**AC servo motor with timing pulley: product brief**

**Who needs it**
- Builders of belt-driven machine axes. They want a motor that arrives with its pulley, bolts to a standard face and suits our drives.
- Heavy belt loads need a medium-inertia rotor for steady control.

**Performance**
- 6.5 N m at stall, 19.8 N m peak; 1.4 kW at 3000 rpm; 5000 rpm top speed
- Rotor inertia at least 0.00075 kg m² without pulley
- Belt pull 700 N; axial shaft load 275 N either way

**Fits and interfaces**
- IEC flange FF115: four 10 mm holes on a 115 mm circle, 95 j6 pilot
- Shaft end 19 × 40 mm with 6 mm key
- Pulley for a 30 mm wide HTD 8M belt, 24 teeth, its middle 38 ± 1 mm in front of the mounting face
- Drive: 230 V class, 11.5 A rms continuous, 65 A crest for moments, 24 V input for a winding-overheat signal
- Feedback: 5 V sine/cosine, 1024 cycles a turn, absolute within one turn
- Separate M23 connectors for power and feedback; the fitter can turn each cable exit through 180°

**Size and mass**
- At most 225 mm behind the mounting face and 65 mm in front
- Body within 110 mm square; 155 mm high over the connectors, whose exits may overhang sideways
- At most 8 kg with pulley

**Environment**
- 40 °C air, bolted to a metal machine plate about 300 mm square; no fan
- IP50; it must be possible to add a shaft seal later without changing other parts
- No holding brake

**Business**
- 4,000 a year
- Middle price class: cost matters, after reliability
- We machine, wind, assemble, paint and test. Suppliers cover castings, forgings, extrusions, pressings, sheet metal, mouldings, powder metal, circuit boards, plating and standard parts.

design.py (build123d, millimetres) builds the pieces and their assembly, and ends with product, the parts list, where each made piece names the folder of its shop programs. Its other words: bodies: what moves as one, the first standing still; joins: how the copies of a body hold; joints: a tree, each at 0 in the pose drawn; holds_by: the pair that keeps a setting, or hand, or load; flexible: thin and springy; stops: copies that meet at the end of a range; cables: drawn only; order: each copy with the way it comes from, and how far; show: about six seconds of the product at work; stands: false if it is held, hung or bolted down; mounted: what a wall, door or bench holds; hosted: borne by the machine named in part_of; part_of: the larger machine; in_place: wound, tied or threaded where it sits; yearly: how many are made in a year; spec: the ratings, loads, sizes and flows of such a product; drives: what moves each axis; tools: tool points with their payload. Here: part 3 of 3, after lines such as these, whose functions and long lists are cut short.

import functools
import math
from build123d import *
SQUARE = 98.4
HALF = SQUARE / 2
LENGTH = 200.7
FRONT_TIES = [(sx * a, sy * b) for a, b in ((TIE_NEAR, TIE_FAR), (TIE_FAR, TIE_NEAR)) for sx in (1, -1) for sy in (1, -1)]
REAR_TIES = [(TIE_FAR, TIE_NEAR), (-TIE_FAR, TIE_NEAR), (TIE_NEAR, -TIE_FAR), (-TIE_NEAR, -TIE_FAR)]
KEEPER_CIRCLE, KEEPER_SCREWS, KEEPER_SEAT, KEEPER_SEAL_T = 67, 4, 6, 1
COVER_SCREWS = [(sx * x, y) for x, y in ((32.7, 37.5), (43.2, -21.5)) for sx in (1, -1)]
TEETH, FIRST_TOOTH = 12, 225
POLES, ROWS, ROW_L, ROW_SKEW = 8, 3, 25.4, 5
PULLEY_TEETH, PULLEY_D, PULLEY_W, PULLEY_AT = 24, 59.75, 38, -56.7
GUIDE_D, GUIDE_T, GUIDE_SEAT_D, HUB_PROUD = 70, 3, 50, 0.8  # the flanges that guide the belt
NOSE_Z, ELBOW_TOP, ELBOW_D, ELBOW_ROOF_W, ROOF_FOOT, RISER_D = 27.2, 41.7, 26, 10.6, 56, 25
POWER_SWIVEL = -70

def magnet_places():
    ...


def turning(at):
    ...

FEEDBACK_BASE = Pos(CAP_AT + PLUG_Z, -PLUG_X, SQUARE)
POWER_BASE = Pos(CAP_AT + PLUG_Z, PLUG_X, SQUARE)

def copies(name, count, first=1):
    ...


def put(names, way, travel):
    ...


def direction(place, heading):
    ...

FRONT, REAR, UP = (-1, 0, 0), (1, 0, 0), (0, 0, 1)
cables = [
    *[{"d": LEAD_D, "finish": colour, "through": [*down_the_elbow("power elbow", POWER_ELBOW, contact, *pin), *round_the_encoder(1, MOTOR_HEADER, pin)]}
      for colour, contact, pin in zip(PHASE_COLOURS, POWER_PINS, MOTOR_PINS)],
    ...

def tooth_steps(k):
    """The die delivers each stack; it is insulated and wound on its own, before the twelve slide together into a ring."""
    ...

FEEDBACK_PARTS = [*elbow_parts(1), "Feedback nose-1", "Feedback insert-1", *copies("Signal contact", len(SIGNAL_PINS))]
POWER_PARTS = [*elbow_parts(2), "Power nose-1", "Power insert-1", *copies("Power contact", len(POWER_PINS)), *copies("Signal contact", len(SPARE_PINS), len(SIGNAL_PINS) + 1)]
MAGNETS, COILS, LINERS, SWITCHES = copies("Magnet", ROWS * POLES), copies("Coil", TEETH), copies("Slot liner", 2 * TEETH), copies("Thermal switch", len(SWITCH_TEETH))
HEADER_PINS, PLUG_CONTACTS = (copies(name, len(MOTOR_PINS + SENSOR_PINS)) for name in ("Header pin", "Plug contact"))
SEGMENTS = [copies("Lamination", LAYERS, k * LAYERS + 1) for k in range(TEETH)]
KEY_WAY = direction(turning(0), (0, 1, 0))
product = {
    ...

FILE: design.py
    "joins": [  # all screws but the earth's go in with thread-locking compound
        *[[a, b, "press"] for layers in SEGMENTS for a, b in zip(layers, layers[1:])],  # each stud in the next one's pit
        # The body is also shrunk 0.1 tight onto the closed ring of segments; no one segment is gripped all round, so only the potting is listed
        *[[name, "Potting-1", "glue"] for name in ("Body-1", *[layers[-1] for layers in SEGMENTS], *copies("Tooth insulator", TEETH), *copies("Lead-end insulator", TEETH),
                                                   *LINERS, *COILS, *SWITCHES, "Connection board-1")],
        *[[name, "Connection board-1", "solder"] for name in (*COILS, *SWITCHES, *HEADER_PINS)],
        *[[name, "Shaft-1", "press"] for name in ("Inertia wheel-1", *copies("Rotor hub", ROWS), "Balance ring-1", "Front bearing inner-1", "Rear bearing inner-1", "Key-1", "Hub key-1")],
        *[[name, f"Rotor hub-{n // POLES + 1}", "glue"] for n, name in enumerate(MAGNETS)],
        ["Balance ring-1", f"Rotor hub-{ROWS}", "glue"],  # with the magnets' epoxy, as brass loosens when hot
        ["Rotor band-1", "Magnet-9", "tie"],  # wound wet over all the magnets and cured
        *[["Taper bush-1", name, "press"] for name in ("Shaft-1", "Pulley-1")],  # goes in loose, and is wedged tight by its two screws
        *[[f"{name} plug-1", f"{name} header-1", "snap"] for name in ("Motor", "Sensor")],
        ["Encoder plug-1", "Encoder board-1", "press"],  # a keyed plug, held by its contacts' friction
    ],
    "joints": [
        {"name": "shaft", "type": "hinge", "on": "frame", "moves": "rotor", "at": [0, 0, HALF], "axis": [1, 0, 0]},
        {"name": "feedback swivel", "type": "hinge", "on": "frame", "moves": "feedback elbow", "at": list(FEEDBACK_BASE.position), "axis": UP, "range": [0, 180],
         "holds_by": ["Swivel O-ring-1", "Connector base-1"]},
        {"name": "power swivel", "type": "hinge", "on": "frame", "moves": "power elbow", "at": list(POWER_BASE.position), "axis": UP, "range": [-180 - POWER_SWIVEL, -POWER_SWIVEL],
         "holds_by": ["Swivel O-ring-2", "Connector base-2"]},
    ],
    "stops": [{"joint": joint, "at": at, "between": [f"Connector elbow-{n}", f"Connector base-{n}"]}
              for n, joint, ends in ((1, "feedback swivel", (0, 180)), (2, "power swivel", (-180 - POWER_SWIVEL, -POWER_SWIVEL))) for at in ends],
    "drives": [{"joint": "shaft", "by": ["Coil-1", "Magnet-9"], "rated": 6.5, "peak": 19.8, "speed": 5000 * 6, "brake": False}],
    "tools": [{"on": "Pulley-1", "at": [PULLEY_AT + PULLEY_W / 2, 0, HALF], "payload_kg": 28}],  # the shaft's axial rating at 3000 rpm
    "cables": cables,
    "order": [
        *[tooth_steps(k) for k in range(TEETH)],
        {"group": "stator", "steps": [{"put": ["@tooth 1"]}, *[put(f"@tooth {k + 1}", REAR, 100) for k in range(1, TEETH)]]},
        {"put": ["Body-1"]},
        put("@stator", REAR, 120),
        put(SWITCHES, REAR, 30),
        {"group": "connection board", "steps": [{"put": ["Connection board-1"]}, put(["Motor header-1", *HEADER_PINS[:3]], REAR, 10),
                                                put(["Sensor header-1", *HEADER_PINS[3:]], REAR, 10)]},
        put("@connection board", REAR, 30),
        {"put": ["Potting-1"], "in_place": "poured"},
        {"group": "front shield", "steps": [{"put": ["Front shield-1"]}, put("Case O-ring-1", REAR, 20)]},
        {"group": "rotor", "steps": [
            {"put": ["Shaft-1"]},
            put("Inertia wheel-1", REAR, 135),
            put("Hub key-1", KEY_WAY, 10),
            *[put(name, REAR, 110) for name in copies("Rotor hub", ROWS)],
            put("Balance ring-1", REAR, 35),
            *[put(name, direction(turning(0) * place, (0, 1, 0)), 15) for name, place in zip(MAGNETS, magnet_places())][::-1],  # between the ribs, row by row from the ring
            {"put": ["Rotor band-1"], "in_place": "wound"},
            put("Bearing keeper-1", FRONT, 75),
            put(["Front bearing inner-1", "Front bearing outer-1"], FRONT, 70),
            put("Circlip-1", FRONT, 55),
            put(["Rear bearing inner-1", "Rear bearing outer-1"], REAR, 20),
            put("@front shield", FRONT, 75),
            put(copies("Keeper seal", KEEPER_SCREWS), FRONT, 15),
            put(copies("Keeper screw", KEEPER_SCREWS), FRONT, 40)]},
        put("@rotor", FRONT, 170),
        put(copies("Case screw", len(FRONT_TIES)), FRONT, 30),
        {"group": "rear cap", "steps": [{"put": ["Rear cap-1"]}, put("Case O-ring-2", FRONT, 20), put("Wave washer-1", FRONT, 20)]},
        put("@rear cap", REAR, 30),
        put(copies("Case screw", len(REAR_TIES), len(FRONT_TIES) + 1), REAR, 55),
        {"group": "encoder", "steps": [{"put": ["Encoder body-1", "Encoder shaft-1", "Encoder board-1", "Encoder lid-1"]}, put("Encoder flexure-1", FRONT, 35),
                                       put("Flexure screw-1", UP, 15), put("Flexure screw-2", (0, 0, -1), 15)]},
        put("@encoder", REAR, 55),
        put("Encoder screw-1", REAR, 60),
        put(copies("Flexure screw", 2, 3), REAR, 35),
        put(copies("Lead sleeve", 2), UP, 10),
        put(copies("Base O-ring", 2), UP, 10),
        put(["Connector base-1", *FEEDBACK_PARTS], UP, 20),
        put(["Connector base-2", *POWER_PARTS], UP, 20),
        put(copies("Connector screw", 8), UP, 45),  # two at a time, with the elbow swivelled square to their diagonal: head and straight key then pass its sides
        put("Nose O-ring-1", FRONT, 20),
        put("Earth lug-1", REAR, 30),
        put("Earth washer-1", REAR, 30),
        put("Earth screw-1", REAR, 35),
        put(["Motor plug-1", *PLUG_CONTACTS[:3]], REAR, 45),
        put(["Sensor plug-1", *PLUG_CONTACTS[3:]], REAR, 45),
        put("Encoder plug-1", REAR, 20),
        put("Cover O-ring-1", REAR, 10),
        put("Cover-1", REAR, 20),
        put(copies("Cover screw", len(COVER_SCREWS)), REAR, 20),
        put("Key-1", KEY_WAY, 10),
        {"group": "pulley", "steps": [{"put": ["Pulley-1", *copies("Pulley flange", 2)]}, put("Taper bush-1", FRONT, 45)]},
        put("@pulley", FRONT, 35),
        put(copies("Bush screw", 2), FRONT, 35),
    ],
    "show": [
        {"move": {"feedback swivel": 90, "power swivel": -40}, "seconds": 0.8},
        {"move": {"feedback swivel": 0, "power swivel": 0}, "seconds": 0.8},
        {"move": {"shaft": 180}, "seconds": 0.8},
        {"move": {"shaft": 0}, "seconds": 0.8},
        {"move": {"shaft": 1080}, "seconds": 3, "steady": True},
    ],
    "stands": False,
    "mounted": ["Front shield-1"],
    "part_of": "belt-driven machine axis",
    "spec": {
        "grams": 7000,  # about 6.4 kg of motor, and an estimated 0.6 kg of pulley
        "size": [LENGTH - PULLEY_AT + HUB_PROUD, None, SQUARE + ELBOW_TOP],
        "volts": 230,
        "watts": 1400,
        "ip": 50,
        "mates": [["Front shield-1", "PCD 115"], ["Power nose-1", "M23x1"], ["Feedback nose-1", "M23x1"]],
        # Peak torque, an estimate of the belt's pull, and the axial rating.
        "loads": [{"joint": "shaft", "newton_metres": 19.8}, {"on": "Pulley-1", "newtons": 700, "way": [0, 0, -1]}, {"on": "Shaft-1", "newtons": 275, "way": [1, 0, 0]}],
    },
}
